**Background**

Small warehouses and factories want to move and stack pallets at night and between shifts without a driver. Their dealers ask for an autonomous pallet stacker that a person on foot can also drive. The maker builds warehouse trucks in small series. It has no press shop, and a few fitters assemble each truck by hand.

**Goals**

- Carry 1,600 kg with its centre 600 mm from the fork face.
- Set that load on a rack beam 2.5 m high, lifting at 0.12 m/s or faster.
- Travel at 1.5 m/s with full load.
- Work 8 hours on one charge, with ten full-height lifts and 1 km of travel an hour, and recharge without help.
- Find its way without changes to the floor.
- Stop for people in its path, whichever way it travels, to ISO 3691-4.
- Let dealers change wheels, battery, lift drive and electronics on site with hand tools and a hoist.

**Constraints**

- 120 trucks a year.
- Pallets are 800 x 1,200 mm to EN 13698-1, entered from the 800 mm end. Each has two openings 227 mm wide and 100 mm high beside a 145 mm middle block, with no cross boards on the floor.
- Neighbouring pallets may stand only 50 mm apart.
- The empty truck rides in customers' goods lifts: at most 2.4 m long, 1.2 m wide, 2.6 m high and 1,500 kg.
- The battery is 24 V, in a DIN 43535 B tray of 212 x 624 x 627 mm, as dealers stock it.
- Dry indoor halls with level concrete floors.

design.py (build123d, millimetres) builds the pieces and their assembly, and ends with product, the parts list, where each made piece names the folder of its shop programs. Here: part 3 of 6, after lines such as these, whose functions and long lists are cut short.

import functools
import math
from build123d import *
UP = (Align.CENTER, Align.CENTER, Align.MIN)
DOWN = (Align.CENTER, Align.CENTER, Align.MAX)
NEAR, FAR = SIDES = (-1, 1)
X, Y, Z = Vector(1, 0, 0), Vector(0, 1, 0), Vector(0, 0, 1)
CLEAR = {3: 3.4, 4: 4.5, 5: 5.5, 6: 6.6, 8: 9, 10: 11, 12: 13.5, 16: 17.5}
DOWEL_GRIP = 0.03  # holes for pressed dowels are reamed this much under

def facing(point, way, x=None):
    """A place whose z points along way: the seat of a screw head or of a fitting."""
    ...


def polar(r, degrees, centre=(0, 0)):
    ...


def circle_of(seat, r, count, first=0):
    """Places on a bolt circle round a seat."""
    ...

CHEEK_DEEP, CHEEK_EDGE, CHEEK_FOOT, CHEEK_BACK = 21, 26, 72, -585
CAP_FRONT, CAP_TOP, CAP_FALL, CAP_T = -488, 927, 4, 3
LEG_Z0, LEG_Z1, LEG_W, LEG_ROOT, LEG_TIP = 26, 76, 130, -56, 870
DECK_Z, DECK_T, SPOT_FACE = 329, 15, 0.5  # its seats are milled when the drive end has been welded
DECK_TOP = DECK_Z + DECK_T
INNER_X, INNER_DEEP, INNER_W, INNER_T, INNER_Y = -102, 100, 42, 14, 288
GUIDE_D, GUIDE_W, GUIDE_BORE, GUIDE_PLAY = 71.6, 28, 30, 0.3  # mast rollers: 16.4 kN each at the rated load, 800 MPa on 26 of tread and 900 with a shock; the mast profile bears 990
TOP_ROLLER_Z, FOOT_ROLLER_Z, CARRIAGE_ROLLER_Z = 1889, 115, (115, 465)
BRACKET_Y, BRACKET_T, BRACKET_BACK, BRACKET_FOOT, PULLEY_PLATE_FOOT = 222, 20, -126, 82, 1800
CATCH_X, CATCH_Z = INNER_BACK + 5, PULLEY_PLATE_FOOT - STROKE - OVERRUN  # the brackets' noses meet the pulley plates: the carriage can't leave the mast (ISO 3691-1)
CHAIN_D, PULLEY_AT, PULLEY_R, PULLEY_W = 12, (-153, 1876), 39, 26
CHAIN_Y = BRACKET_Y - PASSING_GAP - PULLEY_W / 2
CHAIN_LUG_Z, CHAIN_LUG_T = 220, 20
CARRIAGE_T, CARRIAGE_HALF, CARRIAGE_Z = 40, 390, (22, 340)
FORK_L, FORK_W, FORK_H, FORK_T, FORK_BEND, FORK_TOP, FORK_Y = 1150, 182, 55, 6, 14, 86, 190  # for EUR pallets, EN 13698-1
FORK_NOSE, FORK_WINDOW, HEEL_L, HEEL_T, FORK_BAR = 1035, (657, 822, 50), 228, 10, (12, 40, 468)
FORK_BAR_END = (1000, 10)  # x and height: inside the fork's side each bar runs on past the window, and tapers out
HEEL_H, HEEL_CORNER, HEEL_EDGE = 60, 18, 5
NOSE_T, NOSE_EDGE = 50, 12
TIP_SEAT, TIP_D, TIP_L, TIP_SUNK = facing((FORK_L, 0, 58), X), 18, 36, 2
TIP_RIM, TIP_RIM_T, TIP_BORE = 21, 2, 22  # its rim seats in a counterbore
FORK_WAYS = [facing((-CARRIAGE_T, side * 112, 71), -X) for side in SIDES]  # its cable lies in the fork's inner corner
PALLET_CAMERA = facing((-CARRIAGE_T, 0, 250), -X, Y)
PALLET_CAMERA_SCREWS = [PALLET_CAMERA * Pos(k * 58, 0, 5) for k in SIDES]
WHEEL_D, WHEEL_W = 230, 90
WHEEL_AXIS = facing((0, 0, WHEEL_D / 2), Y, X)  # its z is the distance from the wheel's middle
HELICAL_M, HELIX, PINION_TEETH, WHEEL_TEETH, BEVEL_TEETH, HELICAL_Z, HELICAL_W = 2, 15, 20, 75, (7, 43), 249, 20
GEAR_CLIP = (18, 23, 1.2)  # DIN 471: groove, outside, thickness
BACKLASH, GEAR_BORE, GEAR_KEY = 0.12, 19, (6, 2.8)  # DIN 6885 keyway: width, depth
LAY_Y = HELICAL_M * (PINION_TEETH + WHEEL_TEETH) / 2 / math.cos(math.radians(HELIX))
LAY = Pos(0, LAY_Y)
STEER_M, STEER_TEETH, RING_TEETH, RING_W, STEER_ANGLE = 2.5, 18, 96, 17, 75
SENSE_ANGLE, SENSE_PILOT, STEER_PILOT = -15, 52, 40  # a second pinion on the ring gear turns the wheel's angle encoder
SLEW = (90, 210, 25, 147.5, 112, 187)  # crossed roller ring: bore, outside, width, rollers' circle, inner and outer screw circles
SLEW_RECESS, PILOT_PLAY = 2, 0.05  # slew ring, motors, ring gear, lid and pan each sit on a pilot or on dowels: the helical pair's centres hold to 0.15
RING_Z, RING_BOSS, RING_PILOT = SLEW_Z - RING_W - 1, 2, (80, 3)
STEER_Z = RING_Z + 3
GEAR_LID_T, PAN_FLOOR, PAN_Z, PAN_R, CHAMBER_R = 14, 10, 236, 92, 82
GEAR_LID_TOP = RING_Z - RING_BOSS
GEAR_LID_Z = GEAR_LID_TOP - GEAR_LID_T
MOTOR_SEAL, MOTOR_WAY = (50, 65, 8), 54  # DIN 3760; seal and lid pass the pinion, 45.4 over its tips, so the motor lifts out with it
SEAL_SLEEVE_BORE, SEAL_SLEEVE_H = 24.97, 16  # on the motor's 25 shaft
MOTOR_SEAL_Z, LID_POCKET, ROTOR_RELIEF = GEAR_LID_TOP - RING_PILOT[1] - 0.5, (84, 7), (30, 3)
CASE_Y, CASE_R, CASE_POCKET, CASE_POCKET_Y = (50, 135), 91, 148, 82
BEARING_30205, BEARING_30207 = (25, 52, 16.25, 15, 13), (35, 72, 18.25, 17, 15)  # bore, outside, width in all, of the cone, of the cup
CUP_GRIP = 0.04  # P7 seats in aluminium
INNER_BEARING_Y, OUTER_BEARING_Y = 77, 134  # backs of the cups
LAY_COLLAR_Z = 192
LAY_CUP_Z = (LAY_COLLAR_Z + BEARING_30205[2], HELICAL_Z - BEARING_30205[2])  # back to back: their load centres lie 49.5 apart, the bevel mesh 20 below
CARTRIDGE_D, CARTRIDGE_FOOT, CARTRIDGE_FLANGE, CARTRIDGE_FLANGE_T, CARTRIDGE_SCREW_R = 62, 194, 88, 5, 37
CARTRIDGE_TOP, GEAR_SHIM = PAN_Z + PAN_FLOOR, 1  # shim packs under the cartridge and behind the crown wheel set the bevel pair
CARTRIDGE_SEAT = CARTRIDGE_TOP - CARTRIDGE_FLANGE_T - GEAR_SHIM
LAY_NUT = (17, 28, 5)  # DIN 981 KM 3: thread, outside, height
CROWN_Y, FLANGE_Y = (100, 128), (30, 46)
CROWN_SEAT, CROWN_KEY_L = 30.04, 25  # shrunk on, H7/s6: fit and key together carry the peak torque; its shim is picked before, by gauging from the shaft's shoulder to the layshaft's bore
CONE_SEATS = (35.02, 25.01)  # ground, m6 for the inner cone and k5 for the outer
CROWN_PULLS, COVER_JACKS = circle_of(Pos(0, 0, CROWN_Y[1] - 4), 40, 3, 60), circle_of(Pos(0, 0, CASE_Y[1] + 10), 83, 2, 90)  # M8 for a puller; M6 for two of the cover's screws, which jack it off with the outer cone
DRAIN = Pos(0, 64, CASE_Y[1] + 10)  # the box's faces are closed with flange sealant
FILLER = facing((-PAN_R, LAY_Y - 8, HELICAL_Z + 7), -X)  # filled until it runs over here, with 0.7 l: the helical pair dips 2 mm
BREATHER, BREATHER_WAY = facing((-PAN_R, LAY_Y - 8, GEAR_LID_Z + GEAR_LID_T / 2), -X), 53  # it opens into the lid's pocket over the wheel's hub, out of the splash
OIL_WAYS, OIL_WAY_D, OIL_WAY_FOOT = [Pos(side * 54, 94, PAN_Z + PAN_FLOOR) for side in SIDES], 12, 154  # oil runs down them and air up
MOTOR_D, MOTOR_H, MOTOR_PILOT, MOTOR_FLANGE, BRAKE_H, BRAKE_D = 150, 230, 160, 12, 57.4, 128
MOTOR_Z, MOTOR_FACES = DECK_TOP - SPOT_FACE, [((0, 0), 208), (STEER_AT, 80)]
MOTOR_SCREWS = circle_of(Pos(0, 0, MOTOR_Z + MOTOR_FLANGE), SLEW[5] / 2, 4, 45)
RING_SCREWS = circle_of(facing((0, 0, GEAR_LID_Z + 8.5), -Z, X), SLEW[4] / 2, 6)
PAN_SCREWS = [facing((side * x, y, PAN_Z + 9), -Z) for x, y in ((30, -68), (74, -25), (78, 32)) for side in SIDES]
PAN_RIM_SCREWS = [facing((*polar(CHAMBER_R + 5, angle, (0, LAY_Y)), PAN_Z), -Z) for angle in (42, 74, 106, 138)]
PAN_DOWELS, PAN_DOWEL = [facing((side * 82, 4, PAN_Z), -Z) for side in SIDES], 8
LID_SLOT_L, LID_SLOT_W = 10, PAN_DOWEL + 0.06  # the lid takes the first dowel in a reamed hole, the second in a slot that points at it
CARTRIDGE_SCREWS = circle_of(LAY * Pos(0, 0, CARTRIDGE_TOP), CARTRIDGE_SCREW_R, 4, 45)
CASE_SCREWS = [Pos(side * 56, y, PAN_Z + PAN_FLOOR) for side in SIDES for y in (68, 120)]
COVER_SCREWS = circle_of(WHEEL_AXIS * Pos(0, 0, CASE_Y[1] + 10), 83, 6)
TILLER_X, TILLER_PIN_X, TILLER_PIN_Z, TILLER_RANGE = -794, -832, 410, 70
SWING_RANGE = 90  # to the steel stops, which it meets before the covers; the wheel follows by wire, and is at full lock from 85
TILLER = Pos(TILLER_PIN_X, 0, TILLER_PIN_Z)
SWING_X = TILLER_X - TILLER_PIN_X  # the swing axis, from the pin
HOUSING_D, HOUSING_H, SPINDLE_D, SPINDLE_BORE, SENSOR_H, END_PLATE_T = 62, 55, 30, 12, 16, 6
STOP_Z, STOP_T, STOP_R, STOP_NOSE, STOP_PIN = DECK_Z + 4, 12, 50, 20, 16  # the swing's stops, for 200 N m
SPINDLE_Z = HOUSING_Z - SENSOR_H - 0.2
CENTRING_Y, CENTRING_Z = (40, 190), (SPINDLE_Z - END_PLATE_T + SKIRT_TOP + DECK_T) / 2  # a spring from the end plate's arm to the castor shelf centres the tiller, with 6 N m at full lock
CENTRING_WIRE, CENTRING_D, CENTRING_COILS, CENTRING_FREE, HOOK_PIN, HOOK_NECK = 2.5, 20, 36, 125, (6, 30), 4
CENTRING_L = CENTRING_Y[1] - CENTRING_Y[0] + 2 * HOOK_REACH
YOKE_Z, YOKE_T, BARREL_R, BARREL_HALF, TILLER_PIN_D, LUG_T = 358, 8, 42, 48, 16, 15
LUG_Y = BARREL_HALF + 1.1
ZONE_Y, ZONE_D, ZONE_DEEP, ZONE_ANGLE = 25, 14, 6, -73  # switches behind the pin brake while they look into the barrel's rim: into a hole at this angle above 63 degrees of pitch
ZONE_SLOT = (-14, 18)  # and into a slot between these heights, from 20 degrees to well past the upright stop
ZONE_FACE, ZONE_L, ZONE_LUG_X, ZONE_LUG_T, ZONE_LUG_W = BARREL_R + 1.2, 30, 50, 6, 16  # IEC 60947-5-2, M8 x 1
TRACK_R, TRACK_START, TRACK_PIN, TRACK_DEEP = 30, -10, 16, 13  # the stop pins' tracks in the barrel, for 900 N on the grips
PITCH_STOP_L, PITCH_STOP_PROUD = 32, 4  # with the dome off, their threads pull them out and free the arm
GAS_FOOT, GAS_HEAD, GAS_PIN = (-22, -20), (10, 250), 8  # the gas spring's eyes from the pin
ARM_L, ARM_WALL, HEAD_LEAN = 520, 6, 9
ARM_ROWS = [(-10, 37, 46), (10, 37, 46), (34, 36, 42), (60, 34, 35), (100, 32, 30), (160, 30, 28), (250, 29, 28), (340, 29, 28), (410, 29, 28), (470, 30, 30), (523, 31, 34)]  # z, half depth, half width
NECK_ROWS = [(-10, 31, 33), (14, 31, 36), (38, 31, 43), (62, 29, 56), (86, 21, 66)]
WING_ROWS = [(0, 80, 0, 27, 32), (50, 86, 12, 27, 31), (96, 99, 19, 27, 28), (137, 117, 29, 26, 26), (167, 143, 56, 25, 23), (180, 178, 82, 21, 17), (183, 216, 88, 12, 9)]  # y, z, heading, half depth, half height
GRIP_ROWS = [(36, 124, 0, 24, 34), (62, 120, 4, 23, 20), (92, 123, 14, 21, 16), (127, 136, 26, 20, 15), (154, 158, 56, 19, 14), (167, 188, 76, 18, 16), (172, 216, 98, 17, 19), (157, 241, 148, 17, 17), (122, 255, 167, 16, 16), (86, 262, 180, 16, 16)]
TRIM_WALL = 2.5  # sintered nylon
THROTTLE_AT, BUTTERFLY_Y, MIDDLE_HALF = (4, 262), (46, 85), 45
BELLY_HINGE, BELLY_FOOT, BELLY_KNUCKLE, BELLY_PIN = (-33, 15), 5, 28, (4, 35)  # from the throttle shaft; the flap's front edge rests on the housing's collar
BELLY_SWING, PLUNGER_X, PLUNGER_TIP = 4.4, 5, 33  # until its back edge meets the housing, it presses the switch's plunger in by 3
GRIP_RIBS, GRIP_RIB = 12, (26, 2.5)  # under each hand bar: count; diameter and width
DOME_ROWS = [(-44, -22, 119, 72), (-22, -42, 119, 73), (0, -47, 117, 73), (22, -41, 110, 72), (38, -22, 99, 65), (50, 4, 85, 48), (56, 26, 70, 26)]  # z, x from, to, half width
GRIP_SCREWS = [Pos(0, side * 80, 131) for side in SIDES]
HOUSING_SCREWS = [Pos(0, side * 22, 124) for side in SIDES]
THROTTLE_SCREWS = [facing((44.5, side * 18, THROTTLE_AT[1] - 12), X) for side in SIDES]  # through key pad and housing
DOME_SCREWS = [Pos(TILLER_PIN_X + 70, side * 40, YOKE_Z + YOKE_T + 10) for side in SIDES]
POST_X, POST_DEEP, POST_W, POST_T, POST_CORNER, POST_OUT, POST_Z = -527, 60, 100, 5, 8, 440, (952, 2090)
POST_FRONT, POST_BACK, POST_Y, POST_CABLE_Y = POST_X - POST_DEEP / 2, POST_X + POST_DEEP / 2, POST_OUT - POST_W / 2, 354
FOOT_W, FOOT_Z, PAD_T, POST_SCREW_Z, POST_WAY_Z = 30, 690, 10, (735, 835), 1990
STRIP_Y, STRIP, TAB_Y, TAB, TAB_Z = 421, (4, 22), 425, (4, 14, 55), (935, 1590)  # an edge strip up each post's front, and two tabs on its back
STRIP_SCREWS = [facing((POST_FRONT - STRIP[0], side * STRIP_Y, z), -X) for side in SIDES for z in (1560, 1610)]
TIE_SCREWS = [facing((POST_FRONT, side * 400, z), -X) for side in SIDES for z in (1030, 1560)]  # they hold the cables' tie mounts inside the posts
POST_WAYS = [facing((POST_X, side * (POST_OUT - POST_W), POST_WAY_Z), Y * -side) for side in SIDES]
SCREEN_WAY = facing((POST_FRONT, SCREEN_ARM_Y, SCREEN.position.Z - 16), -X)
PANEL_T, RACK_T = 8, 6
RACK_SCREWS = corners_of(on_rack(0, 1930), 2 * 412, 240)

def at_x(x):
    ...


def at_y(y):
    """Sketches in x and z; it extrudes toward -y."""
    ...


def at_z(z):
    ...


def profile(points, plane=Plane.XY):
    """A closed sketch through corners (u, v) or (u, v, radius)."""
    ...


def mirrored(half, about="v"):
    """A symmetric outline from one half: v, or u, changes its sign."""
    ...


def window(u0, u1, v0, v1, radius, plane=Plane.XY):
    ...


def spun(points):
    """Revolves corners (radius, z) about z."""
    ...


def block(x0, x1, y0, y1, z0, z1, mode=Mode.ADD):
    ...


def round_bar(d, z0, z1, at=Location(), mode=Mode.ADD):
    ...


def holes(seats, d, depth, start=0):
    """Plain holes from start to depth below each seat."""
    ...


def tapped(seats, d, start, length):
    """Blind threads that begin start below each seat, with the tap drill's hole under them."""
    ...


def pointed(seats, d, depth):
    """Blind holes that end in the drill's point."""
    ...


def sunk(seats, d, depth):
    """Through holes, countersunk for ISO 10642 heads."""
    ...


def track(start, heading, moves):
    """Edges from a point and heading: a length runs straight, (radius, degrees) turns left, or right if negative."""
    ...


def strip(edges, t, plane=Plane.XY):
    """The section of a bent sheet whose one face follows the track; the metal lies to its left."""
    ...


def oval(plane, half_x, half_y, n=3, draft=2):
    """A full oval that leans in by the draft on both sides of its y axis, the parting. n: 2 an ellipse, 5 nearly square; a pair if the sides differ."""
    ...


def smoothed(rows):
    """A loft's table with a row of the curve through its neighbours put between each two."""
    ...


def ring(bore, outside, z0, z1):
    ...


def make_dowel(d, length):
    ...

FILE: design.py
# ================================================================ carriage and forks
def make_carriage_plate():
    low, high = CARRIAGE_Z
    legs = [(FORK_Y - LEG_W / 2 - 4, low), (FORK_Y - LEG_W / 2 - 4, LEG_Z1 + 3), (FORK_Y + LEG_W / 2 + 4, LEG_Z1 + 3), (FORK_Y + LEG_W / 2 + 4, low)]
    notch = [(CARRIAGE_HALF, 142), (CARRIAGE_HALF - 28, 142, 14), (CARRIAGE_HALF - 28, 174, 14), (CARRIAGE_HALF, 174)]
    with BuildPart() as plate:
        extrude(profile(mirrored([*legs, (CARRIAGE_HALF, low, 15), *notch, (CARRIAGE_HALF, high, 55)], "u"), at_x(0)), -CARRIAGE_T)
        extrude(window(-45, 45, -25, 25, 10, Plane(PALLET_CAMERA)), -CARRIAGE_T, mode=Mode.SUBTRACT)
        tapped(PALLET_CAMERA_SCREWS, 5, 5, 14)
        holes(FORK_WAYS, 8, CARRIAGE_T)
    return plate.part


def make_carriage_bracket():
    """The nose on its back is the carriage's top stop."""
    top = CARRIAGE_ROLLER_Z[1] + 40
    nose = [(BRACKET_BACK, CATCH_Z, 2), (CATCH_X, CATCH_Z), (CATCH_X, CATCH_Z - 30), (BRACKET_BACK, CATCH_Z - 70)]
    with BuildPart() as bracket:
        extrude(profile([(BRACKET_BACK, BRACKET_FOOT, 20), (-CARRIAGE_T, BRACKET_FOOT), (-CARRIAGE_T, CARRIAGE_Z[1]), (-70, top, 20), (BRACKET_BACK, top, 20), *nose], at_y(BRACKET_T / 2)), BRACKET_T)
        holes([facing((INNER_X, BRACKET_T, z), Y) for z in CARRIAGE_ROLLER_Z], GUIDE_BORE + 0.3, 2 * BRACKET_T)
    return bracket.part


def make_chain_lug():
    """About its anchor bolt."""
    with BuildPart() as lug:
        extrude(profile(mirrored([(-16, BRACKET_Y - CHAIN_Y, 6), (-CARRIAGE_T - PULLEY_AT[0] - PULLEY_R, BRACKET_Y - CHAIN_Y)])), CHAIN_LUG_T)
        holes([Pos(0, 0, CHAIN_LUG_T)], 12.5, CHAIN_LUG_T)
    return lug.part


def make_fork():
    outer = FORK_BEND + FORK_T
    section = track((FORK_W / 2, FORK_TOP - FORK_H), 90, [FORK_H - outer, (outer, 90), FORK_W - 2 * outer, (outer, 90), FORK_H - outer])
    x0, x1, half = FORK_WINDOW
    with BuildPart() as fork:
        extrude(strip(section, FORK_T, at_x(0)), FORK_NOSE)
        extrude(window(x0, x1, -half, half, 10, at_z(FORK_TOP)), -FORK_T, mode=Mode.SUBTRACT)
        slot = mirrored([(x0 - 20, half + 2, 3), (x0 - 58, half + 2, 3), (x0 - 58, half - 8, 3), (x0 - 44, half - 8, 3)])
        extrude(profile(slot, at_z(FORK_TOP)), -FORK_T, mode=Mode.SUBTRACT)
    return fork.part


def nose_outline():
    return profile(mirrored([(FORK_NOSE, FORK_W / 2), (FORK_NOSE + 22, FORK_W / 2, 40), (FORK_L, 36, 30)]), at_z(FORK_TOP))


def make_fork_nose():
    with BuildPart() as tip:
        extrude(nose_outline(), -NOSE_T)
        fillet([e for e in tip.faces().sort_by(Axis.Z)[-1].edges() if e.center().X > FORK_NOSE + 1], NOSE_EDGE)
        holes([TIP_SEAT], TIP_D - 1, FORK_L - FORK_NOSE)
        holes([TIP_SEAT], TIP_D, TIP_SUNK + TIP_L + 2)
        holes([TIP_SEAT], TIP_BORE, TIP_SUNK + TIP_RIM_T)
    return tip.part


def make_tip_sensor():
    """Its front lies at z = 0, the lens 1 below it; a peg spanner screws it down on its rim."""
    with BuildPart() as sensor:
        spun([(0, -TIP_L - 10), (5, -TIP_L - 10), (7.5, -TIP_L), (TIP_D / 2, -TIP_L), (TIP_D / 2, -TIP_RIM_T), (TIP_RIM / 2, -TIP_RIM_T), (TIP_RIM / 2, 0), (5, 0), (5, -1), (0, -1)])
        holes(circle_of(Location(), 7.5, 2), 2, TIP_RIM_T)
    return sensor.part


def heel_outline():
    return profile(mirrored([(0, HEEL_H / 2), (HEEL_L - HEEL_CORNER, HEEL_H / 2, 10), (HEEL_L, HEEL_H / 2 - HEEL_CORNER, 10)]), at_z(HEEL_T))


def make_fork_heel():
    """It lies on the fork's side with z = 0, flush with the fork's top: the forks enter a pallet's 100 mm opening to their root."""
    with BuildPart() as heel:
        extrude(heel_outline(), -HEEL_T)
        fillet([e for e in heel.faces().sort_by(Axis.Z)[-1].edges() if e.center().X > 1], HEEL_EDGE)
    return heel.part


def make_fork_bar():
    """It shows under the fork's side as far as its step."""
    (thick, high, step), (end, tip), top, side = FORK_BAR, FORK_BAR_END, FORK_TOP - FORK_T - FORK_BEND, FORK_TOP - FORK_H
    with BuildPart() as bar:
        extrude(profile([(0, top), (0, top - high), (step - 6, top - high, 15), (step + 6, side, 15), (FORK_WINDOW[1], side, 200), (end, top - tip, 4), (end, top)], at_y(0)), thick / 2, both=True)
    return bar.part


def make_pallet_camera():
    with BuildPart() as camera:
        extrude(window(-66, 66, -20, 20, 4), 5)
        extrude(window(-46, 46, -24, 24, 6), 40)
        extrude(window(-42, 42, -19, 19, 9), -30)
        holes([Pos(k * 58, 0, 5) for k in SIDES], CLEAR[5], 5)
    return camera.part


def make_wire_encoder():
    with BuildPart() as encoder:
        extrude(window(-28, 28, -50, 50, 4), 5)
        extrude(window(-30, 30, 0, 64, 8, at_y(30)), 60)
        round_bar(12, 60, 78, Pos(22, 0))
        holes([Pos(0, k * 42, 5) for k in SIDES], CLEAR[5], 5)
    return encoder.part


# ================================================================ drive unit
def teeth(module, count, helix=0):
    """An involute wheel's section, with a tooth on x."""
    tilt = math.cos(math.radians(helix))
    pitch, pressure = module * count / 2 / tilt, math.atan(math.tan(math.radians(20)) / tilt)
    base, tip, root = pitch * math.cos(pressure), pitch + module, pitch - 1.25 * module
    involute = lambda a: math.tan(a) - a
    half = lambda r: math.degrees(math.pi / 2 / count - BACKLASH / 2 / pitch + involute(pressure) - involute(math.acos(min(base / r, 1))))
    start, edges = max(base, root + 0.5 * module), []
    foot = min(half(start) + math.degrees(0.1 * module / root), 175 / count)
    for k in range(count):
        at = lambda r, angle: Vector(*polar(r, 360 * k / count + angle))
        for s in SIDES:
            edges += [Edge.make_line(at(root, s * foot), at(start, s * half(start))), Edge.make_three_point_arc(*(at(r, s * half(r)) for r in (start, (start + tip) / 2, tip)))]
        edges += [Edge.make_line(at(tip, -half(tip)), at(tip, half(tip))), Edge.make_line(at(root, foot), at(root, 360 / count - foot))]
    face = Face(Wire(edges))
    return face if face.normal_at().Z > 0 else -face


def keyed_bore(d, width, depth, z0, z1, mode=Mode.SUBTRACT):
    """DIN 6885: a bore and its keyway along x, or a shaft with its key."""
    round_bar(d, z0, z1, mode=mode)
    block(0, d / 2 + depth, -width / 2, width / 2, z0, z1, mode)


def gear_seat(shoulder, end):
    """A shaft's end with its key, and beyond the wheel a DIN 471 groove."""
    way = math.copysign(1, end - shoulder)
    keyed_bore(GEAR_BORE - 0.02, GEAR_KEY[0] - 0.03, 2.5, *sorted((shoulder, end)), Mode.ADD)
    round_bar(GEAR_CLIP[0], end, end + way * 1.3)
    round_bar(GEAR_BORE - 0.02, end + way * 1.3, end + way * 2.7)


def make_helical(count, hand):
    twist = hand * math.degrees(HELICAL_W * math.sin(math.radians(HELIX)) / (HELICAL_M * count / 2))
    with BuildPart() as gear:
        add(Solid.extrude_linear_with_rotation(Rot(0, 0, -twist / 2) * teeth(HELICAL_M, count, HELIX), (0, 0, 0), (0, 0, HELICAL_W), twist))
        keyed_bore(GEAR_BORE, *GEAR_KEY, 0, HELICAL_W)
    return gear.part


def make_steering_pinion():
    with BuildPart() as gear:
        extrude(teeth(STEER_M, STEER_TEETH), RING_W)
        keyed_bore(GEAR_BORE, *GEAR_KEY, 0, RING_W)
    return gear.part


def make_ring_gear():
    """One pilot centres it in the slew ring, the other centres the gear lid."""
    (d, high), top = RING_PILOT, RING_W + 6
    upper, lower, foot = SLEW[0] / 2 - 0.02, (d - PILOT_PLAY) / 2, -RING_BOSS - high
    with BuildPart() as gear:
        extrude(teeth(STEER_M, RING_TEETH), RING_W)
        spun([(0, foot), (lower - 0.5, foot), (lower, foot + 0.5), (lower, -RING_BOSS), (68, -RING_BOSS), (68, RING_W + 1), (upper, RING_W + 1), (upper, top - 0.5), (upper - 0.5, top), (0, top)])
        holes([Pos(0, 0, top)], 70, top - foot)
        holes(circle_of(Pos(0, 0, top), SLEW[4] / 2, 6), CLEAR[8], top - foot)
    return gear.part


def pan_outline(z):
    """Round the helical wheel at one end and the steering axis at the other."""
    return profile(mirrored([(PAN_R, -80, 70), (PAN_R, LAY_Y + PAN_R, PAN_R - 1)], "u"), at_z(z))


def chamber_outline(z):
    with BuildSketch(at_z(z)) as chamber:
        with Locations(LAY):
            Circle(CHAMBER_R)
        with Locations((0, -2)):
            Circle(31)
        fillet(chamber.vertices().filter_by(lambda v: 1 < abs(v.X) < 31 and v.Y > 5), 6)
    return chamber.sketch


def make_gear_pan():
    top = GEAR_LID_Z
    with BuildPart() as pan:
        extrude(pan_outline(PAN_Z), top - PAN_Z)
        extrude(chamber_outline(top), PAN_Z + PAN_FLOOR - top, mode=Mode.SUBTRACT)
        holes([LAY * Pos(0, 0, top)], CARTRIDGE_D, top - PAN_Z)
        holes([LAY * Pos(0, 0, top)], CARTRIDGE_FLANGE + 1, top - CARTRIDGE_SEAT)
        holes([Pos(0, 0, PAN_Z + PAN_FLOOR)], *ROTOR_RELIEF)
        holes(CARTRIDGE_SCREWS, CLEAR[5], PAN_FLOOR)
        holes(OIL_WAYS, OIL_WAY_D, PAN_FLOOR)
        holes([FILLER], 10, 16)  # ISO 9974-1, M10 x 1
        holes(PAN_DOWELS, PAN_DOWEL - DOWEL_GRIP, top - PAN_Z)
        holes(PAN_SCREWS, 14, 0, -9)
        holes(PAN_SCREWS, CLEAR[8], top - PAN_Z)
        holes(PAN_RIM_SCREWS, CLEAR[5], top - PAN_Z)
        sunk(CASE_SCREWS, 10, PAN_FLOOR)
    return pan.part


def lid_slot():
    with BuildSketch(at_z(GEAR_LID_Z)) as slot:
        with Locations((PAN_DOWELS[1].position.X, PAN_DOWELS[1].position.Y)):
            SlotOverall(LID_SLOT_L, LID_SLOT_W)
    return slot.sketch


def make_gear_lid():
    with BuildPart() as lid:
        extrude(pan_outline(GEAR_LID_Z), GEAR_LID_T)
        holes([Pos(0, 0, GEAR_LID_TOP)], RING_PILOT[0], GEAR_LID_TOP - MOTOR_SEAL_Z)
        holes([Pos(0, 0, MOTOR_SEAL_Z)], *MOTOR_SEAL[1:])
        holes([Pos(0, 0, GEAR_LID_TOP)], MOTOR_WAY, GEAR_LID_T)
        holes([LAY * facing((0, 0, GEAR_LID_Z), -Z)], *LID_POCKET)
        holes([BREATHER], 8, 10)  # M8 x 1
        pointed([BREATHER], 7, BREATHER_WAY)
        holes(PAN_DOWELS[:1], PAN_DOWEL, 60)
        extrude(lid_slot(), GEAR_LID_T, mode=Mode.SUBTRACT)
        holes(RING_SCREWS, 14, 0, -8.5)
        holes(RING_SCREWS, CLEAR[8], GEAR_LID_T)
        holes(PAN_SCREWS, 8, 60)
        holes(PAN_RIM_SCREWS, 5, 60)
    return lid.part


def case_outline(y):
    return profile(mirrored([(CASE_R, PAN_Z), (CASE_R, WHEEL_D / 2 - CASE_R, CASE_R - 1)], "u"), at_y(y))


def make_bevel_case():
    y0, y1 = CASE_Y
    with BuildPart() as case:
        extrude(case_outline(y1), y1 - y0)
        round_bar(CASE_POCKET, CASE_POCKET_Y, y1, WHEEL_AXIS, Mode.SUBTRACT)
        round_bar(62, y0, y1, WHEEL_AXIS, Mode.SUBTRACT)
        round_bar(BEARING_30207[1] - CUP_GRIP, y0, INNER_BEARING_Y, WHEEL_AXIS, Mode.SUBTRACT)
        round_bar(CARTRIDGE_D, CARTRIDGE_FOOT - 2, PAN_Z, LAY, Mode.SUBTRACT)
        round_bar(40, 180, PAN_Z, LAY, Mode.SUBTRACT)
        holes(OIL_WAYS, OIL_WAY_D, PAN_Z + PAN_FLOOR - OIL_WAY_FOOT)
        tapped(CARTRIDGE_SCREWS, 5, PAN_FLOOR, 18)
        tapped(CASE_SCREWS, 10, PAN_FLOOR, 24)
        tapped(COVER_SCREWS, 6, 10, 14)
    return case.part


def make_case_cover():
    """About the wheel's axis; it carries the outer bearing."""
    y, pilot, bore = CASE_Y[1], CASE_POCKET / 2 - 0.03, (BEARING_30205[1] - CUP_GRIP) / 2
    with BuildPart() as cover:
        spun([(22, y - 5), (pilot - 1, y - 5), (pilot, y - 4), (pilot, y), (CASE_R - 1, y), (CASE_R - 1, y + 9), (CASE_R - 2, y + 10), (44, y + 10), (34, y + 20), (34, y + 32), (33, y + 33),
              (bore + 0.8, y + 33), (bore, y + 32.2), (bore, OUTER_BEARING_Y), (22, OUTER_BEARING_Y)])
        holes(circle_of(Pos(0, 0, y + 10), 83, 6), CLEAR[6], 10)
        holes(COVER_JACKS, 6, 10)
        holes([DRAIN], 10, 15)  # ISO 9974-1, M10 x 1
    return cover.part


def make_drain_plug():
    with BuildPart() as plug:
        spun([(0, -8), (4.4, -8), (5, -7.4), (5, 0), (7, 0), (7, 4), (0, 4)])
        with BuildSketch(at_z(4)):
            RegularPolygon(2.5, 6, major_radius=False)
        extrude(amount=-5, mode=Mode.SUBTRACT)
    return plug.part


def make_breather():
    with BuildPart() as plug:
        round_bar(8, -7, 0)
        with BuildSketch():
            RegularPolygon(6, 6, major_radius=False)
        extrude(amount=5)
        spun([(0, 5), (5.5, 5), (5.5, 12, 2), (0, 12)])
        round_bar(3, -7, 9, mode=Mode.SUBTRACT)
        round_bar(2, -6, 6, facing((0, 0, 8), X), Mode.SUBTRACT)
    return plug.part


def keyway():
    """The floor of the crown wheel's keyway, DIN 6885, 8 wide."""
    with BuildSketch(at_x(11)) as slot:
        with Locations((0, sum(CROWN_Y) / 2)):
            SlotOverall(CROWN_KEY_L, 8, 90)
    return slot.sketch


def cone_seats():
    """Diameter, start and end of the wheel shaft's ground seats: inner cone, crown wheel, outer cone."""
    return [(CONE_SEATS[0], INNER_BEARING_Y - BEARING_30207[2], INNER_BEARING_Y), (CROWN_SEAT, CROWN_Y[0] - GEAR_SHIM, CROWN_Y[1]), (CONE_SEATS[1], CROWN_Y[1], OUTER_BEARING_Y + BEARING_30205[2] - 0.5)]


def make_wheel_shaft(stock=0):
    """It is relieved between the inner cone and the crown wheel. With stock on its seats it is the blank for grinding."""
    f0, f1 = FLANGE_Y
    (inner, cone, relief), (crown, shoulder, step), (outer, _, end) = (((d + stock) / 2, start, stop) for d, start, stop in cone_seats())
    with BuildPart() as shaft:
        spun([(0, f0 - 10), (19, f0 - 10), (19.95, f0 - 9), (19.95, f0), (49, f0), (50, f0 + 1), (50, f1 - 1), (49, f1), (25, f1), (25, cone - 1), (24, cone), (inner, cone), (inner, relief - 1), (17.25, relief),
              (17.25, shoulder - 0.3), (17, shoulder), (crown, shoulder), (crown, step - 1), (14, step), (outer, step), (outer, end - 1), (11.5, end), (0, end)])
        holes(circle_of(facing((0, 0, f0), -Z, X), 38, 5), 10, f1 - f0)
        tapped([Pos(0, 0, end)], 10, 0, 22)
        extrude(keyway(), 5, mode=Mode.SUBTRACT)
    return shaft.part


def make_shaft_key():
    with BuildPart() as key:
        extrude(keyway(), 7)
    return key.part


def make_crown_wheel():
    """With the layshaft a bought spiral bevel set; the teeth are drawn as their cones."""
    y0, y1 = CROWN_Y
    with BuildPart() as crown:
        spun([(0, y0), (24, y0), (24, y0 + 14), (50, y0 + 14), (50, LAY_Y + 8.7), (71, LAY_Y + 12.2), (71, y1 - 4), (30, y1 - 4), (26, y1), (0, y1)])
        keyed_bore(30, 8, 3.3, y0, y1)
        holes(CROWN_PULLS, 8, 10)
    return crown.part


def make_crown_spacer():
    """Its length sets the play of the wheel's bearings."""
    return ring(25.1, 31, CROWN_Y[1], OUTER_BEARING_Y + BEARING_30205[2] - BEARING_30205[3])


def make_layshaft():
    z, seat, top = WHEEL_D / 2, BEARING_30205[0] / 2 + 0.01, HELICAL_Z + HELICAL_W
    with BuildPart() as shaft:
        spun([(0, z + 50), (8.3, z + 50), (11.8, z + 71), (11.8, LAY_COLLAR_Z - 4), (15.5, LAY_COLLAR_Z - 4), (15.5, LAY_COLLAR_Z), (seat, LAY_COLLAR_Z), (seat, HELICAL_Z - 2), (seat - 1, HELICAL_Z - 1), (0, HELICAL_Z - 1)])
        keyed_bore(GEAR_BORE - 0.02, GEAR_KEY[0] - 0.03, 2.5, HELICAL_Z - 1, top - 2, Mode.ADD)
        round_bar(LAY_NUT[0], top - 2, top + LAY_NUT[2] + 1.5)
    return shaft.part


def make_cartridge():
    """Holds the layshaft's cups back to back, and centres the pan on the bevel case."""
    r, cup, rim, under = (CARTRIDGE_D - PILOT_PLAY) / 2, (BEARING_30205[1] - CUP_GRIP) / 2, CARTRIDGE_FLANGE / 2, CARTRIDGE_TOP - CARTRIDGE_FLANGE_T
    (low, high), foot, top = LAY_CUP_Z, CARTRIDGE_FOOT, CARTRIDGE_TOP
    with BuildPart() as cartridge:
        spun([(cup + 0.5, foot), (r - 1, foot), (r, foot + 1), (r, under), (rim, under), (rim, top - 0.5), (rim - 0.5, top), (cup + 0.5, top), (cup, top - 0.5), (cup, high), (22.5, high), (22.5, low), (cup, low), (cup, foot + 0.5)])
        sunk(circle_of(Pos(0, 0, top), CARTRIDGE_SCREW_R, 4, 45), 5, CARTRIDGE_FLANGE_T)
    return cartridge.part


def make_pinion_shim():
    with BuildPart() as shim:
        add(ring(CARTRIDGE_D + 0.5, CARTRIDGE_FLANGE, 0, GEAR_SHIM))
        holes(circle_of(Pos(0, 0, GEAR_SHIM), CARTRIDGE_SCREW_R, 4, 45), CLEAR[5], GEAR_SHIM)
    return shim.part


def make_cone_spacer():
    """Its length is picked on the bench, for the preload of the layshaft's bearings."""
    return ring(25.1, 31, LAY_COLLAR_Z + BEARING_30205[3], HELICAL_Z - BEARING_30205[3])


def make_lay_nut():
    thread, outside, high = LAY_NUT
    with BuildPart() as nut:
        add(ring(thread, outside, 0, high))
        with PolarLocations(outside / 2, 4):
            Box(4, 4, high, align=UP, mode=Mode.SUBTRACT)
    return nut.part

def make_bearing_cup(size):
    """Its back lies on z = 0."""
    bore, outside, _, _, wide = size
    race = outside / 2 - (outside - bore) / 6
    with BuildPart() as cup:
        spun([(race, 0), (outside / 2, 0, 1), (outside / 2, wide), (race + 0.23 * wide, wide)])
    return cup.part


def make_bearing_cone(size):
    """With its rollers; its back lies at the bearing's width."""
    bore, outside, total, wide, cup = size
    race = outside / 2 - (outside - bore) / 6 - 0.04
    with BuildPart() as cone:
        spun([(bore / 2, total - wide), (race + 0.23 * (total - wide), total - wide), (race + 0.23 * cup, cup), (bore / 2 + 5, total), (bore / 2, total, 1)])
    return cone.part


def make_shaft_seal(shaft, outside, wide):
    """The air side lies on z = 0."""
    r, o = shaft / 2, outside / 2
    with BuildPart() as seal:
        spun([(r + 1, 0), (o, 0), (o, wide), (o - 1.8, wide), (o - 1.8, 1.8), (r + 2.6, 1.8), (r + 2.6, wide - 1), (r + 0.8, wide - 1), (r, wide - 2.4), (r, wide - 3)])
    return seal.part


def make_end_cap():
    with BuildPart() as cap:
        spun([(0, 0), (26, 0), (26, -7), (24, -7), (24, -1.8), (0, -1.8)])
    return cap.part


def make_drive_wheel():
    half, disc = WHEEL_W / 2, FLANGE_Y[0]
    with BuildPart() as wheel:
        spun([(20, disc - 12), (72, disc - 12, 8), (80, -half), (WHEEL_D / 2, -half, 6), (WHEEL_D / 2, half, 6), (80, half), (76, disc), (20, disc)])
        holes(circle_of(facing((0, 0, disc - 12), -Z, X), 38, 5), CLEAR[10], 12)
    return wheel.part


def make_slew_outer():
    """The counterbores look down."""
    _, outside, wide, pitch, _, screws = SLEW
    p = pitch / 2 + 0.25
    with BuildPart() as race:
        spun([(p, 0), (outside / 2 - 1, 0), (outside / 2, 1), (outside / 2, wide - 1), (outside / 2 - 1, wide), (p, wide), (p, wide / 2 + 7), (p + 7, wide / 2), (p, wide / 2 - 7)])
        with Locations(*circle_of(facing((0, 0, 0), -Z, X), screws / 2, 12)):
            CounterBoreHole(4.5, 7, 8.6)
    return race.part


def make_slew_inner():
    bore, _, wide, pitch, screws, _ = SLEW
    p = pitch / 2
    with BuildPart() as race:
        spun([(bore / 2, 0), (p - 0.25, 0), (p - 0.25, wide / 2 - 7), (p + 0.15, wide / 2 - 7), (p + 7.15, wide / 2), (p + 0.15, wide / 2 + 7), (p - 0.25, wide / 2 + 7), (p - 0.25, wide), (bore / 2, wide)])
        holes(circle_of(Pos(0, 0, wide), screws / 2, 12), 8, wide)
    return race.part


def make_motor_stator():
    r = MOTOR_D / 2
    with BuildPart() as stator:
        spun([(12.55, -6), (MOTOR_PILOT / 2, -6), (MOTOR_PILOT / 2, 0), (102, 0), (102, MOTOR_FLANGE), (r, MOTOR_FLANGE), (r, MOTOR_H - 4), (r - 4, MOTOR_H), (12.55, MOTOR_H),
              (12.55, MOTOR_H - 30), (44.5, MOTOR_H - 30), (44.5, 30), (12.55, 30)])
        block(r - 5, r + 18, -40, 40, 140, 200)  # terminals U, V, W
        holes([Pos(0, 0, -MOTOR_Z) * seat for seat in MOTOR_SCREWS], CLEAR[8], MOTOR_FLANGE)
        holes(circle_of(Pos(0, 0, MOTOR_H), 56, 3, 90), 6, 16)
    return stator.part


def make_motor_rotor():
    low, shoulder = HELICAL_Z - MOTOR_Z, HELICAL_Z + HELICAL_W - MOTOR_Z
    with BuildPart() as rotor:
        spun([(0, shoulder), (11.5, shoulder), (12.5, shoulder + 2), (12.5, 30.1), (44, 30.1), (44, MOTOR_H - 30.1), (12.5, MOTOR_H - 30.1), (12.5, MOTOR_H), (0, MOTOR_H)])
        gear_seat(shoulder, low)
        round_bar(20, MOTOR_H, MOTOR_H + 40)
        keyed_bore(20, 6, 2.5, MOTOR_H, MOTOR_H + 30, Mode.ADD)
        round_bar(10, MOTOR_H + 40, MOTOR_H + BRAKE_H + 22)
        keyed_bore(10, 3, 1.2, MOTOR_H + BRAKE_H + 2, MOTOR_H + BRAKE_H + 20, Mode.ADD)
    return rotor.part


def make_seal_sleeve(stock=0):
    """Pressed on the motor's shaft over the pinion; its cone opens the seal's lip. With stock on its diameters it is the blank for grinding."""
    bore, r, high, more = SEAL_SLEEVE_BORE / 2, MOTOR_SEAL[0] / 2, SEAL_SLEEVE_H, stock / 2
    with BuildPart() as sleeve:
        spun([(bore - more, 0), (r - 1, 0), (r + more, 3 + 3 * more), (r + more, high), (bore + 0.8, high), (bore - more, high - 0.8 - more)])
    return sleeve.part


def make_brake_body():
    r = BRAKE_D / 2
    with BuildPart() as body:
        spun([(22, 0), (r, 0), (r, 9), (22, 9)])
        spun([(22, 18.1), (r, 18.1), (r, 25), (r - 2, 25), (r - 2, 26), (r, 26), (r, BRAKE_H - 1), (r - 1, BRAKE_H), (22, BRAKE_H)])
        for seat in circle_of(Location(), 56, 3, 90):
            round_bar(10, 9, 18.1, seat)
        holes(circle_of(Pos(0, 0, BRAKE_H), 56, 3, 90), 6.4, BRAKE_H)
        holes(circle_of(Pos(0, 0, BRAKE_H), 36, 2), 4, 10)
    return body.part


def make_brake_disc():
    with BuildPart() as disc:
        spun([(0, 9.05), (48, 9.05), (48, 18.05), (19, 18.05), (19, 29), (0, 29)])
        keyed_bore(20, 6, 2.8, 0, 29)
    return disc.part


def make_encoder_body():
    with BuildPart() as body:
        spun([(9.05, 0), (42, 0), (42, 3), (29, 3), (29, 28), (0, 28), (0, 24), (9.05, 24), (9.05, 14), (22, 14), (22, 9.9), (9.05, 9.9)])
        holes(circle_of(Pos(0, 0, 3), 36, 2), CLEAR[4], 3)
    return body.part


def make_encoder_disc():
    with BuildPart() as disc:
        spun([(5, 1), (9, 1), (9, 10), (21, 10), (21, 13.9), (9, 13.9), (9, 22), (5, 22)])
        keyed_bore(10, 3, 1.4, 0, 22)
    return disc.part


def make_steering_motor():
    with BuildPart() as case:
        spun([(10.05, -4), (STEER_PILOT / 2, -4), (STEER_PILOT / 2, 0), (36, 0), (36, 84), (38, 86), (38, 200), (30, 204), (30, 236), (0, 236), (0, 30.1), (26, 30.1), (26, 19.9), (10.05, 19.9)])
        holes(circle_of(facing((0, 0, 0), -Z, X), 28, 4, 45), 5, 14)
    return case.part


def make_steering_shaft():
    low = STEER_Z - MOTOR_Z
    with BuildPart() as shaft:
        spun([(0, low + RING_W), (10, low + RING_W), (10, 20), (25.5, 20), (25.5, 30), (0, 30)])
        gear_seat(low + RING_W, low)
    return shaft.part


def make_angle_encoder():
    """Its pinion passes through the seat of its pilot."""
    with BuildPart() as body:
        spun([(5.05, -6), (SENSE_PILOT / 2, -6), (SENSE_PILOT / 2, 0), (29, 0), (29, 48, 2), (0, 48), (0, 20.1), (15.1, 20.1), (15.1, 9.9), (5.05, 9.9)])
        extrude(window(-14, 14, -41, 41, 8), 4)
        holes(circle_of(Pos(0, 0, 4), 35, 2, 90), CLEAR[5], 4)
        holes([Pos(0, 0, 4)], 10.1, 4)
    return body.part


def make_encoder_pinion():
    low = STEER_Z - DECK_TOP
    with BuildPart() as pinion:
        extrude(Pos(0, 0, low) * teeth(STEER_M, STEER_TEETH), 12)
        spun([(0, low), (5, low), (5, 10), (15, 10), (15, 20), (0, 20)])
    return pinion.part


# ================================================================ tiller
def swing_stops():
    """Two pins that the stop plate's nose meets."""
    return [polar((STOP_NOSE + STOP_PIN) / 2, side * (SWING_RANGE + 90), polar(STOP_R - 8, side * SWING_RANGE, (TILLER_X, 0))) for side in SIDES]


def make_tiller_housing():
    r = HOUSING_D / 2
    with BuildPart() as housing:
        spun([(17.6, 0), (r - 0.5, 0), (r, 0.5), (r, HOUSING_H - 0.5), (r - 0.5, HOUSING_H), (17.6, HOUSING_H), (17, HOUSING_H - 0.6), (17, 0.6)])
        tapped(circle_of(facing((0, 0, 0), -Z, X), 26, 2), 4, 0, 10)
    return housing.part


def make_spindle():
    r, bore, top = SPINDLE_D / 2 - 0.025, SPINDLE_BORE / 2, YOKE_Z + YOKE_T
    with BuildPart() as spindle:
        spun([(bore, SPINDLE_Z), (r - 0.8, SPINDLE_Z), (r, SPINDLE_Z + 0.8), (r, DECK_Z + 2), (21, DECK_Z + 2), (21, YOKE_Z), (15, YOKE_Z), (15, top - 3), (14, top - 2), (bore, top - 2)])
        tapped(circle_of(facing((0, 0, SPINDLE_Z), -Z, Y), 10.5, 2), 5, 0, 13)
    return spindle.part


def make_stop_plate():
    """Welded round the spindle's shoulder."""
    with BuildPart() as plate:
        with BuildSketch():
            Circle(33)
            Rectangle(STOP_R, STOP_NOSE, align=(Align.MIN, Align.CENTER))
            Circle(21.2, mode=Mode.SUBTRACT)
        extrude(amount=STOP_T)
    return plate.part


def make_end_plate():
    """Keeps the spindle in its bushes; the centring spring pulls on its arm."""
    with BuildPart() as plate:
        round_bar(40, -END_PLATE_T, 0)
        extrude(profile(mirrored([(14, 0), (8, CENTRING_Y[0] + 9, 7)], "u")), -END_PLATE_T)
        holes([Location()], SPINDLE_BORE, END_PLATE_T)
        holes([Pos(0, CENTRING_Y[0])], HOOK_PIN[0], END_PLATE_T)
        holes(circle_of(Rot(0, 0, 90), 10.5, 2), CLEAR[5], END_PLATE_T)
    return plate.part


def make_hook_pin():
    """DIN 1469 C; the spring's hook lies in its neck, at z = 0."""
    r, long = HOOK_PIN[0] / 2, HOOK_PIN[1] - 3.5
    with BuildPart() as pin:
        spun([(0, -3.5), (r, -3.5, 1), (r, -1.4), (HOOK_NECK / 2, -1.4, 0.9), (HOOK_NECK / 2, 1.4, 0.9), (r, 1.4), (r, long - 0.6), (r - 0.6, long), (0, long)])
    return pin.part


def make_centring_spring():
    """Its envelope, notched where the pins pass through its hooks, which lie in the plane y = 0."""
    with BuildPart() as spring:
        add(ring(CENTRING_D - 2 * CENTRING_WIRE, CENTRING_D, 0, CENTRING_L))
        with Locations((0, 0, 0), (0, 0, CENTRING_L)):
            Box(HOOK_PIN[0] + 0.1, 2 * CENTRING_D, CENTRING_D, mode=Mode.SUBTRACT)
    return spring.part


def make_pitch_stop():
    """ISO 8733; its pull thread opens at z = 0."""
    with BuildPart() as pin:
        add(make_dowel(TRACK_PIN, PITCH_STOP_L))
        tapped([facing((0, 0, 0), -Z)], 8, 0, 12)
    return pin.part


def make_swing_sensor():
    """A hollow-shaft angle sensor under the housing."""
    with BuildPart() as sensor:
        spun([(21.5, 0), (31, 0), (31, -SENSOR_H + 7), (22, -SENSOR_H + 7), (22, -SENSOR_H + 1), (18.05, -SENSOR_H + 1), (18.05, -10), (20.05, -10), (20.05, -6), (18.05, -6), (18.05, -3), (21.5, -3)])
        holes(circle_of(Location(), 26, 2), CLEAR[4], SENSOR_H)
    return sensor.part


def make_swing_ring():
    with BuildPart() as rotor:
        spun([(14.975, -2.1), (18, -2.1), (18, -6.1), (20, -6.1), (20, -9.9), (18, -9.9), (18, -SENSOR_H - 0.2), (14.975, -SENSOR_H - 0.2)])
    return rotor.part


def make_yoke_base():
    """About the swing axis."""
    wide = LUG_Y + LUG_T + 2
    with BuildPart() as base:
        extrude(profile(mirrored([(-SWING_X - 40, 22, 8), (-SWING_X - 21, wide, 8), (wide, wide, wide - 1)]), at_z(YOKE_Z)), YOKE_T)
        holes([Pos(0, 0, YOKE_Z + YOKE_T)], 30.4, YOKE_T)
        holes([Pos(-TILLER_X, 0) * seat for seat in DOME_SCREWS], 5, 20)
    return base.part


def make_yoke_lug():
    """About the pin."""
    foot, (x, z) = YOKE_Z + YOKE_T - TILLER_PIN_Z, polar(TRACK_R, TRACK_START)
    with BuildPart() as lug:
        extrude(profile([(-16, foot), (46, foot), (46, 20, 16), (-19, 20, 16), (-19, -12, 20)], at_y(LUG_T / 2)), LUG_T)
        holes([facing((0, LUG_T, 0), Y)], TILLER_PIN_D, 2 * LUG_T)
        holes([facing((x, LUG_T, z), Y)], TRACK_PIN - DOWEL_GRIP, 2 * LUG_T)
    return lug.part


def make_zone_lug():
    """About its switch, which lies along x."""
    half, foot = ZONE_LUG_W / 2, YOKE_Z + YOKE_T - TILLER_PIN_Z
    with BuildPart() as lug:
        extrude(profile(mirrored([(half, foot), (half, half + 1, 5)], "u"), at_x(0)), ZONE_LUG_T)
        holes([facing((0, 0, 0), -X)], 8, ZONE_LUG_T)
    return lug.part


def make_gas_lug():
    foot, (x, z) = YOKE_Z + YOKE_T - TILLER_PIN_Z, GAS_FOOT
    with BuildPart() as lug:
        extrude(profile([(x - 8, foot), (x + 12, foot), (x + 9, z + 9, 8), (x - 9, z + 9, 8)], at_y(3)), 6)
        holes([facing((x, 6, z), Y)], GAS_PIN - DOWEL_GRIP, 12)
    return lug.part


def make_tiller_pin():
    r, groove = TILLER_PIN_D / 2 - 0.02, LUG_Y + LUG_T + 0.1  # DIN 471 grooves for 16
    with BuildPart() as pin:
        spun(mirrored([(r, groove), (7.6, groove), (7.6, groove + 1.1), (r, groove + 1.1), (r, groove + 2.8), (r - 0.7, groove + 3.5), (0, groove + 3.5)]))
    return pin.part


def arm_body():
    return Solid.make_loft([oval(at_z(z), x, y) for z, x, y in smoothed(ARM_ROWS)])


def arm_room():
    """The cored way for the gas spring and the cable; it opens in a slot round the barrel's foot."""
    rows = [(-30, 31, 13), (-10, 31, 13), (25, 31, 13), (60, 29, 17), (100, 27, 21)] + [(z, x - ARM_WALL, y - ARM_WALL) for z, x, y in ARM_ROWS[5:]] + [(570, 25, 28)]
    slot = profile([(-62, -68), (62, -68), (62, -4), (0, -4), (0, 28), (-62, 28)], at_y(14.5))
    return Solid.make_loft([oval(at_z(z), x, y) for z, x, y in smoothed(rows)]).fuse(Solid.extrude(slot, Y * -29))


def arm_track(side):
    """Where a stop pin runs in the barrel's face."""
    with BuildSketch(at_y(side * BARREL_HALF)) as slot:
        SlotArc(Edge.make_three_point_arc(*(polar(TRACK_R, TRACK_START - TILLER_RANGE * f) for f in (0.003, 0.5, 0.997))), TRACK_PIN + 0.2)
    return slot.sketch


def zone_seat(side):
    x, z = polar(BARREL_R, ZONE_ANGLE)
    return facing((x, side * ZONE_Y, z), (x, 0, z))


def zone_slot(side):
    """Its floor."""
    with BuildSketch(at_x(BARREL_R - ZONE_DEEP)) as slot:
        with Locations((side * ZONE_Y, sum(ZONE_SLOT) / 2)):
            SlotOverall(ZONE_SLOT[1] - ZONE_SLOT[0], ZONE_D, 90)
    return slot.sketch


def make_tiller_arm():
    with BuildPart() as arm:
        add(arm_body())
        round_bar(2 * BARREL_R, -BARREL_HALF, BARREL_HALF, facing((0, 0, 0), Y, Z))
        add(arm_room(), mode=Mode.SUBTRACT)
        block(-40, 40, -40, 40, ARM_L, ARM_L + 20, Mode.SUBTRACT)
        holes([facing((0, BARREL_HALF, 0), Y)], 18, 2 * BARREL_HALF)  # flanged bushes 16 x 18
        holes([facing((GAS_HEAD[0], 40, GAS_HEAD[1]), Y)], GAS_PIN - DOWEL_GRIP, 80)
        for side in SIDES:
            extrude(arm_track(side), TRACK_DEEP, Y * -side, mode=Mode.SUBTRACT)
            extrude(zone_slot(side), ZONE_DEEP + 1, X, mode=Mode.SUBTRACT)
            pointed([zone_seat(side)], ZONE_D, ZONE_DEEP)
    return arm.part


def limb(rows, grow=0):
    """A bar that bends in the plane x = 0, lofted through rows (y, z, heading, half depth, half height)."""
    return Solid.make_loft([oval(Plane((0, y, z), X, (0, *polar(1, heading))), deep + grow, high + grow, 2.5) for y, z, heading, deep, high in smoothed(rows)])


def wings(grow=0):
    return limb([(-y, z, -heading, *half) for y, z, heading, *half in WING_ROWS[:0:-1]] + WING_ROWS, grow)


def neck(grow=0):
    return Solid.make_loft([oval(at_z(z), x + grow, y + grow) for z, x, y in NECK_ROWS])


def make_tiller_head():
    with BuildPart() as head:
        add([wings(), neck()])
        with Locations(Rot(0, -HEAD_LEAN, 0)):
            Box(100, 100, 30, align=DOWN, mode=Mode.SUBTRACT)
        holes([Pos(0, 0, 125)], 18, 140)
        for seat in GRIP_SCREWS + HOUSING_SCREWS:
            tapped([seat], 5, 0, 30)
    return head.part


def rib_seats():
    """Along the far hand bar, set off toward the fingers."""
    bar = Edge.make_spline([Vector(0, y, z) for y, z, *_ in smoothed(GRIP_ROWS)[-5:]])
    shares = [(k + 0.5) / (GRIP_RIBS + 1) for k in range(GRIP_RIBS)]
    return [facing(bar.position_at(f) + X.cross(bar.tangent_at(f)) * 4.6 - X * 2.6, bar.tangent_at(f), X) for f in shares]


@functools.cache
def far_grip():
    with BuildPart() as grip:
        add(limb(GRIP_ROWS))
        with Locations(*rib_seats()):
            Cylinder(GRIP_RIB[0] / 2, GRIP_RIB[1])
        add(limb(GRIP_ROWS, -TRIM_WALL) - wings(TRIM_WALL) - GRIP_SCREWS[1] * Cylinder(8, 60, mode=Mode.PRIVATE), mode=Mode.SUBTRACT)
        add(wings(0.2), mode=Mode.SUBTRACT)
        block(-40, 40, 0, MIDDLE_HALF + 0.3, 80, 170, Mode.SUBTRACT)
        holes(GRIP_SCREWS[1:], CLEAR[5], 30)
        holes(GRIP_SCREWS[1:], 10, 0, -20)
    return grip.part


def make_grip(side):
    with BuildPart() as grip:
        add(far_grip())
        if side == NEAR:
            mirror(about=Plane.XZ, mode=Mode.REPLACE)
    return grip.part


def make_head_housing():
    """The head's black middle; the throttle unit lies on two ledges in its top, and the belly button hinges on a knuckle over its collar."""
    (x, z), floor = THROTTLE_AT, HOUSING_SCREWS[0].position.Z
    inner, pin_x, pin_z = MIDDLE_HALF - TRIM_WALL, x + BELLY_HINGE[0], z + BELLY_HINGE[1]
    with BuildPart() as housing:
        extrude(profile(mirrored([(14, 84, 8), (MIDDLE_HALF, 122, 20), (MIDDLE_HALF, z)], "u"), at_x(-33)), 70)
        fillet([e for face in housing.faces().filter_by(Axis.X) for e in face.edges() if e.center().Z < z - 1], 7)
        extrude(window(-39, 0, -MIDDLE_HALF, MIDDLE_HALF, 12, at_z(z - 14)), 14 + BELLY_FOOT)
        block(pin_x - 2, 10, -50, 50, z, z + 10, Mode.SUBTRACT)
        extrude(window(pin_x - 5, pin_x + 5, z - 5, pin_z + 5, 4.9, at_y(0)), BELLY_KNUCKLE, both=True)
        holes([facing((pin_x, 50, pin_z), Y)], BELLY_PIN[0] - DOWEL_GRIP, 100)
        add([wings(0.2), neck(0.2)], mode=Mode.SUBTRACT)
        loft([window(TRIM_WALL - 33, 37 - TRIM_WALL, -half, half, 5, at_z(level)) for half, level in ((inner - 4, floor), (inner, floor + 8), (inner, z - TRIM_WALL))], ruled=True, mode=Mode.SUBTRACT)
        for side in SIDES:
            block(x - 20, x + 20, side * 32, side * (inner + 1), z - 22 - TRIM_WALL, z - 22)
        block(x + 20, 36, -26, 26, z - 19, z - 1)
        extrude(window(x - 24.4, x + 24, -36.3, 36.3, 2, at_z(z - 22)), 30, mode=Mode.SUBTRACT)
        holes(THROTTLE_SCREWS, CLEAR[4], 20)
        holes([facing((x, 50, z), Y)], 12, 100)
        holes(HOUSING_SCREWS, CLEAR[5], 30)
        holes([Pos(0, 0, 130)], 18, 30)
        extrude(profile(mirrored([(8, 160, 6), (30, 222, 10), (32, 246, 4)], "u"), at_x(-33)), -1.5)
    return housing.part


def make_throttle_case():
    """Hall throttle and belly switch with their springs, about the throttle shaft."""
    with BuildPart() as case:
        extrude(window(-24, 24, -36, 36, 3, at_z(-22)), 22)
        extrude(window(-22, 16, -28, 28, 3), 26)
        holes([facing((0, 36, 0), Y)], 8.1, 72)
        holes([Pos(-THROTTLE_AT[0], 0, -THROTTLE_AT[1]) * seat for seat in THROTTLE_SCREWS], 4, 27)
        round_bar(16, -4.1, 4.1, facing((0, 0, 0), Y), Mode.SUBTRACT)
        holes([Pos(PLUNGER_X, 0, 26)], 10.1, 9)
        round_bar(14.1, 10, 18, Pos(PLUNGER_X, 0), Mode.SUBTRACT)
    return case.part


def make_throttle_shaft():
    with BuildPart() as shaft:
        round_bar(8, -76, 76, facing((0, 0, 0), Y))
        round_bar(11, -4, 4, facing((0, 0, 0), Y))
        for side in SIDES:
            block(-5, 5, side * BUTTERFLY_Y[0], side * 80, 3, 5, Mode.SUBTRACT)
    return shaft.part


def make_belly_plunger():
    with BuildPart() as plunger:
        spun([(0, 14), (7, 14), (7, 18), (5, 18), (5, PLUNGER_TIP, 3), (0, PLUNGER_TIP)])
    return plunger.part


def belly_body(inset):
    with BuildPart() as body:
        extrude(profile([(inset - 42, BELLY_FOOT), (32 - inset, BELLY_FOOT), (26 - inset, 46 - inset, 22 - inset), (inset - 42, 60 - inset, 30 - inset)], at_y(42 - inset)), 84 - 2 * inset)
        fillet([e for face in body.faces().filter_by(Axis.Y) for e in face.edges() if e.center().Z > 6], 17 - inset)
    return body.part


def make_belly_button():
    """A flap, hinged low at its front: a push from ahead or along the tiller tips it onto the switch's plunger."""
    x, z = BELLY_HINGE
    ears = [Solid.make_cylinder(5, 15, Plane((x, side * (BELLY_KNUCKLE + 0.4), z), z_dir=Y * side)) for side in SIDES]
    boss = Solid.make_cylinder(8, 30, Plane((PLUNGER_X, 0, PLUNGER_TIP)))
    with BuildPart() as button:
        add(belly_body(0))
        add(belly_body(TRIM_WALL), mode=Mode.SUBTRACT)
        add([belly_body(1) & solid for solid in (*ears, boss)])
        holes([facing((x, 50, z), Y)], BELLY_PIN[0] + 0.3, 100)
        holes([facing((0, 50, 4), Y)], 10, 100)  # clears the throttle shaft
    return button.part


def make_butterfly():
    """About the throttle shaft, which is its z; the same piece on both sides."""
    wide = BUTTERFLY_Y[1] - BUTTERFLY_Y[0]
    with BuildPart() as lever:
        spun([(0, 0), (33, 0, 4), (31, 0.55 * wide, 12), (19, wide, 3), (0, wide)])
        extrude(profile([(-46, -5, 3), (-18, -18), (18, -18), (46, -5, 3), (46, 5, 3), (18, 18), (-18, 18), (-46, 5, 3)], at_z(6)), wide - 14)
        revolve(profile([(7, 0), (28, 0), (28, 0.55 * wide, 10), (17.5, wide - TRIM_WALL), (7, wide - TRIM_WALL)], Plane.XZ), Axis.Z, mode=Mode.SUBTRACT)
        with BuildSketch():
            Circle(4.05)
            with Locations((0, 5.05)):
                Rectangle(10, 4, mode=Mode.SUBTRACT)
        extrude(amount=31, mode=Mode.SUBTRACT)
    return lever.part


def make_key_pad():
    with BuildPart() as pad:
        extrude(window(-32, 32, 222, 300, 12, at_x(37)), 12)
        fillet(pad.faces().sort_by(Axis.X)[-1].edges(), 4)
        holes(THROTTLE_SCREWS, CLEAR[4], 8)
        holes(THROTTLE_SCREWS, 8, 0, -5)
    return pad.part


def dome_body(inset):
    return Solid.make_loft([oval(Plane(((x0 + x1) / 2, 0, z - inset)), (x1 - x0) / 2 - inset, y - inset, (5, 2), 0) for z, x0, x1, y in smoothed(DOME_ROWS)])


def make_dome():
    """Covers the yoke; about the pin."""
    foot, seats = DOME_ROWS[0][0], [TILLER.inverse() * seat for seat in DOME_SCREWS]
    with BuildPart() as dome:
        add(dome_body(0) - dome_body(TRIM_WALL))
        for seat in seats:
            add(dome_body(1) & Solid.make_cylinder(8, 110, Plane((seat.position.X, seat.position.Y, foot))))
        block(-60, BARREL_R + 3, -LUG_Y, LUG_Y, foot, 80, Mode.SUBTRACT)
        extrude(profile([(-60, foot), (48, foot), (48, 22, 14), (-21, 22, 12), (-21, -20), (-60, -34)], at_y(0)), LUG_Y + LUG_T + 0.6, both=True, mode=Mode.SUBTRACT)
        extrude(window(-11.5, 11.5, foot - 12, 11.5, 11, at_y(0)), LUG_Y + LUG_T + 4.2, both=True, mode=Mode.SUBTRACT)  # it slides down past the pin's ends
        holes(seats, CLEAR[5], 10)
        holes(seats, 11, 0, -100)
    return dome.part


def gas_length():
    return math.dist(GAS_FOOT, GAS_HEAD)


def make_gas_tube():
    """From the lower eye along z."""
    top = gas_length()
    with BuildPart() as tube:
        spun([(5.05, 110), (11, 110), (11, top - 22), (4, top - 16), (0, top - 16), (0, top - 40), (9, top - 40), (9, 120), (5.05, 120)])
        extrude(profile([(-7, top - 19), (7, top - 19), (8, top + 8, 7), (-8, top + 8, 7)], at_y(4)), 8)
        holes([facing((0, 5, top), Y)], GAS_PIN + 0.1, 10)
    return tube.part


def make_gas_rod():
    with BuildPart() as rod:
        spun([(0, 12), (5, 12), (5, 132), (8.95, 132), (8.95, 142), (0, 142)])
        extrude(profile([(-8, -8, 6), (8, -8, 6), (5, 14), (-5, 14)], at_y(4)), 8)
        holes([facing((0, 5, 0), Y)], GAS_PIN + 0.1, 10)
    return rod.part


# ================================================================ gantry
def post_seats():
    return [facing((POST_X, side * (POST_OUT - FOOT_W + POST_T), z), Y * side) for side in SIDES for z in POST_SCREW_Z]


def make_post_pad():
    with BuildPart() as pad:
        extrude(profile([(CHEEK_BACK + 2, FOOT_Z, 4), (CAP_FRONT - 2, FOOT_Z, 4), (CAP_FRONT - 2, 935, 4), (POST_FRONT - 10, 935, 4), (CHEEK_BACK + 2, 830)], at_y(PAD_T / 2)), PAD_T)
        holes([facing((POST_X, PAD_T, z), Y) for z in POST_SCREW_Z], 10, 2 * PAD_T)
        holes([facing((POST_FRONT - 13, PAD_T, POST_SCREW_Z[0] + 6), Y)], 8, 2 * PAD_T)
    return pad.part


def box_tube(wide, z0, z1):
    extrude(window(-POST_DEEP / 2, POST_DEEP / 2, -wide / 2, wide / 2, POST_CORNER, at_z(z0)), z1 - z0)
    extrude(window(POST_T - POST_DEEP / 2, POST_DEEP / 2 - POST_T, POST_T - wide / 2, wide / 2 - POST_T, POST_CORNER - POST_T, at_z(z0)), z1 - z0, mode=Mode.SUBTRACT)


def make_post(side):
    """About its middle line; the far one also carries the screen."""
    here = Pos(-POST_X, -side * POST_Y)
    with BuildPart() as post:
        box_tube(POST_W, *POST_Z)
        holes([here * seat for seat in RACK_SCREWS if seat.position.Y * side > 0], 5, RACK_T + POST_T + 1)
        holes([here * seat for seat in STRIP_SCREWS if seat.position.Y * side > 0], 6, STRIP[0] + POST_T + 1)
        holes([here * seat for seat in TIE_SCREWS if seat.position.Y * side > 0], 4, POST_T + 1)
        holes([here * POST_WAYS[SIDES.index(side)]], 32, POST_T + 1)
        if side == FAR:
            holes([here * SCREEN_WAY], 20, POST_T + 1)
    return post.part
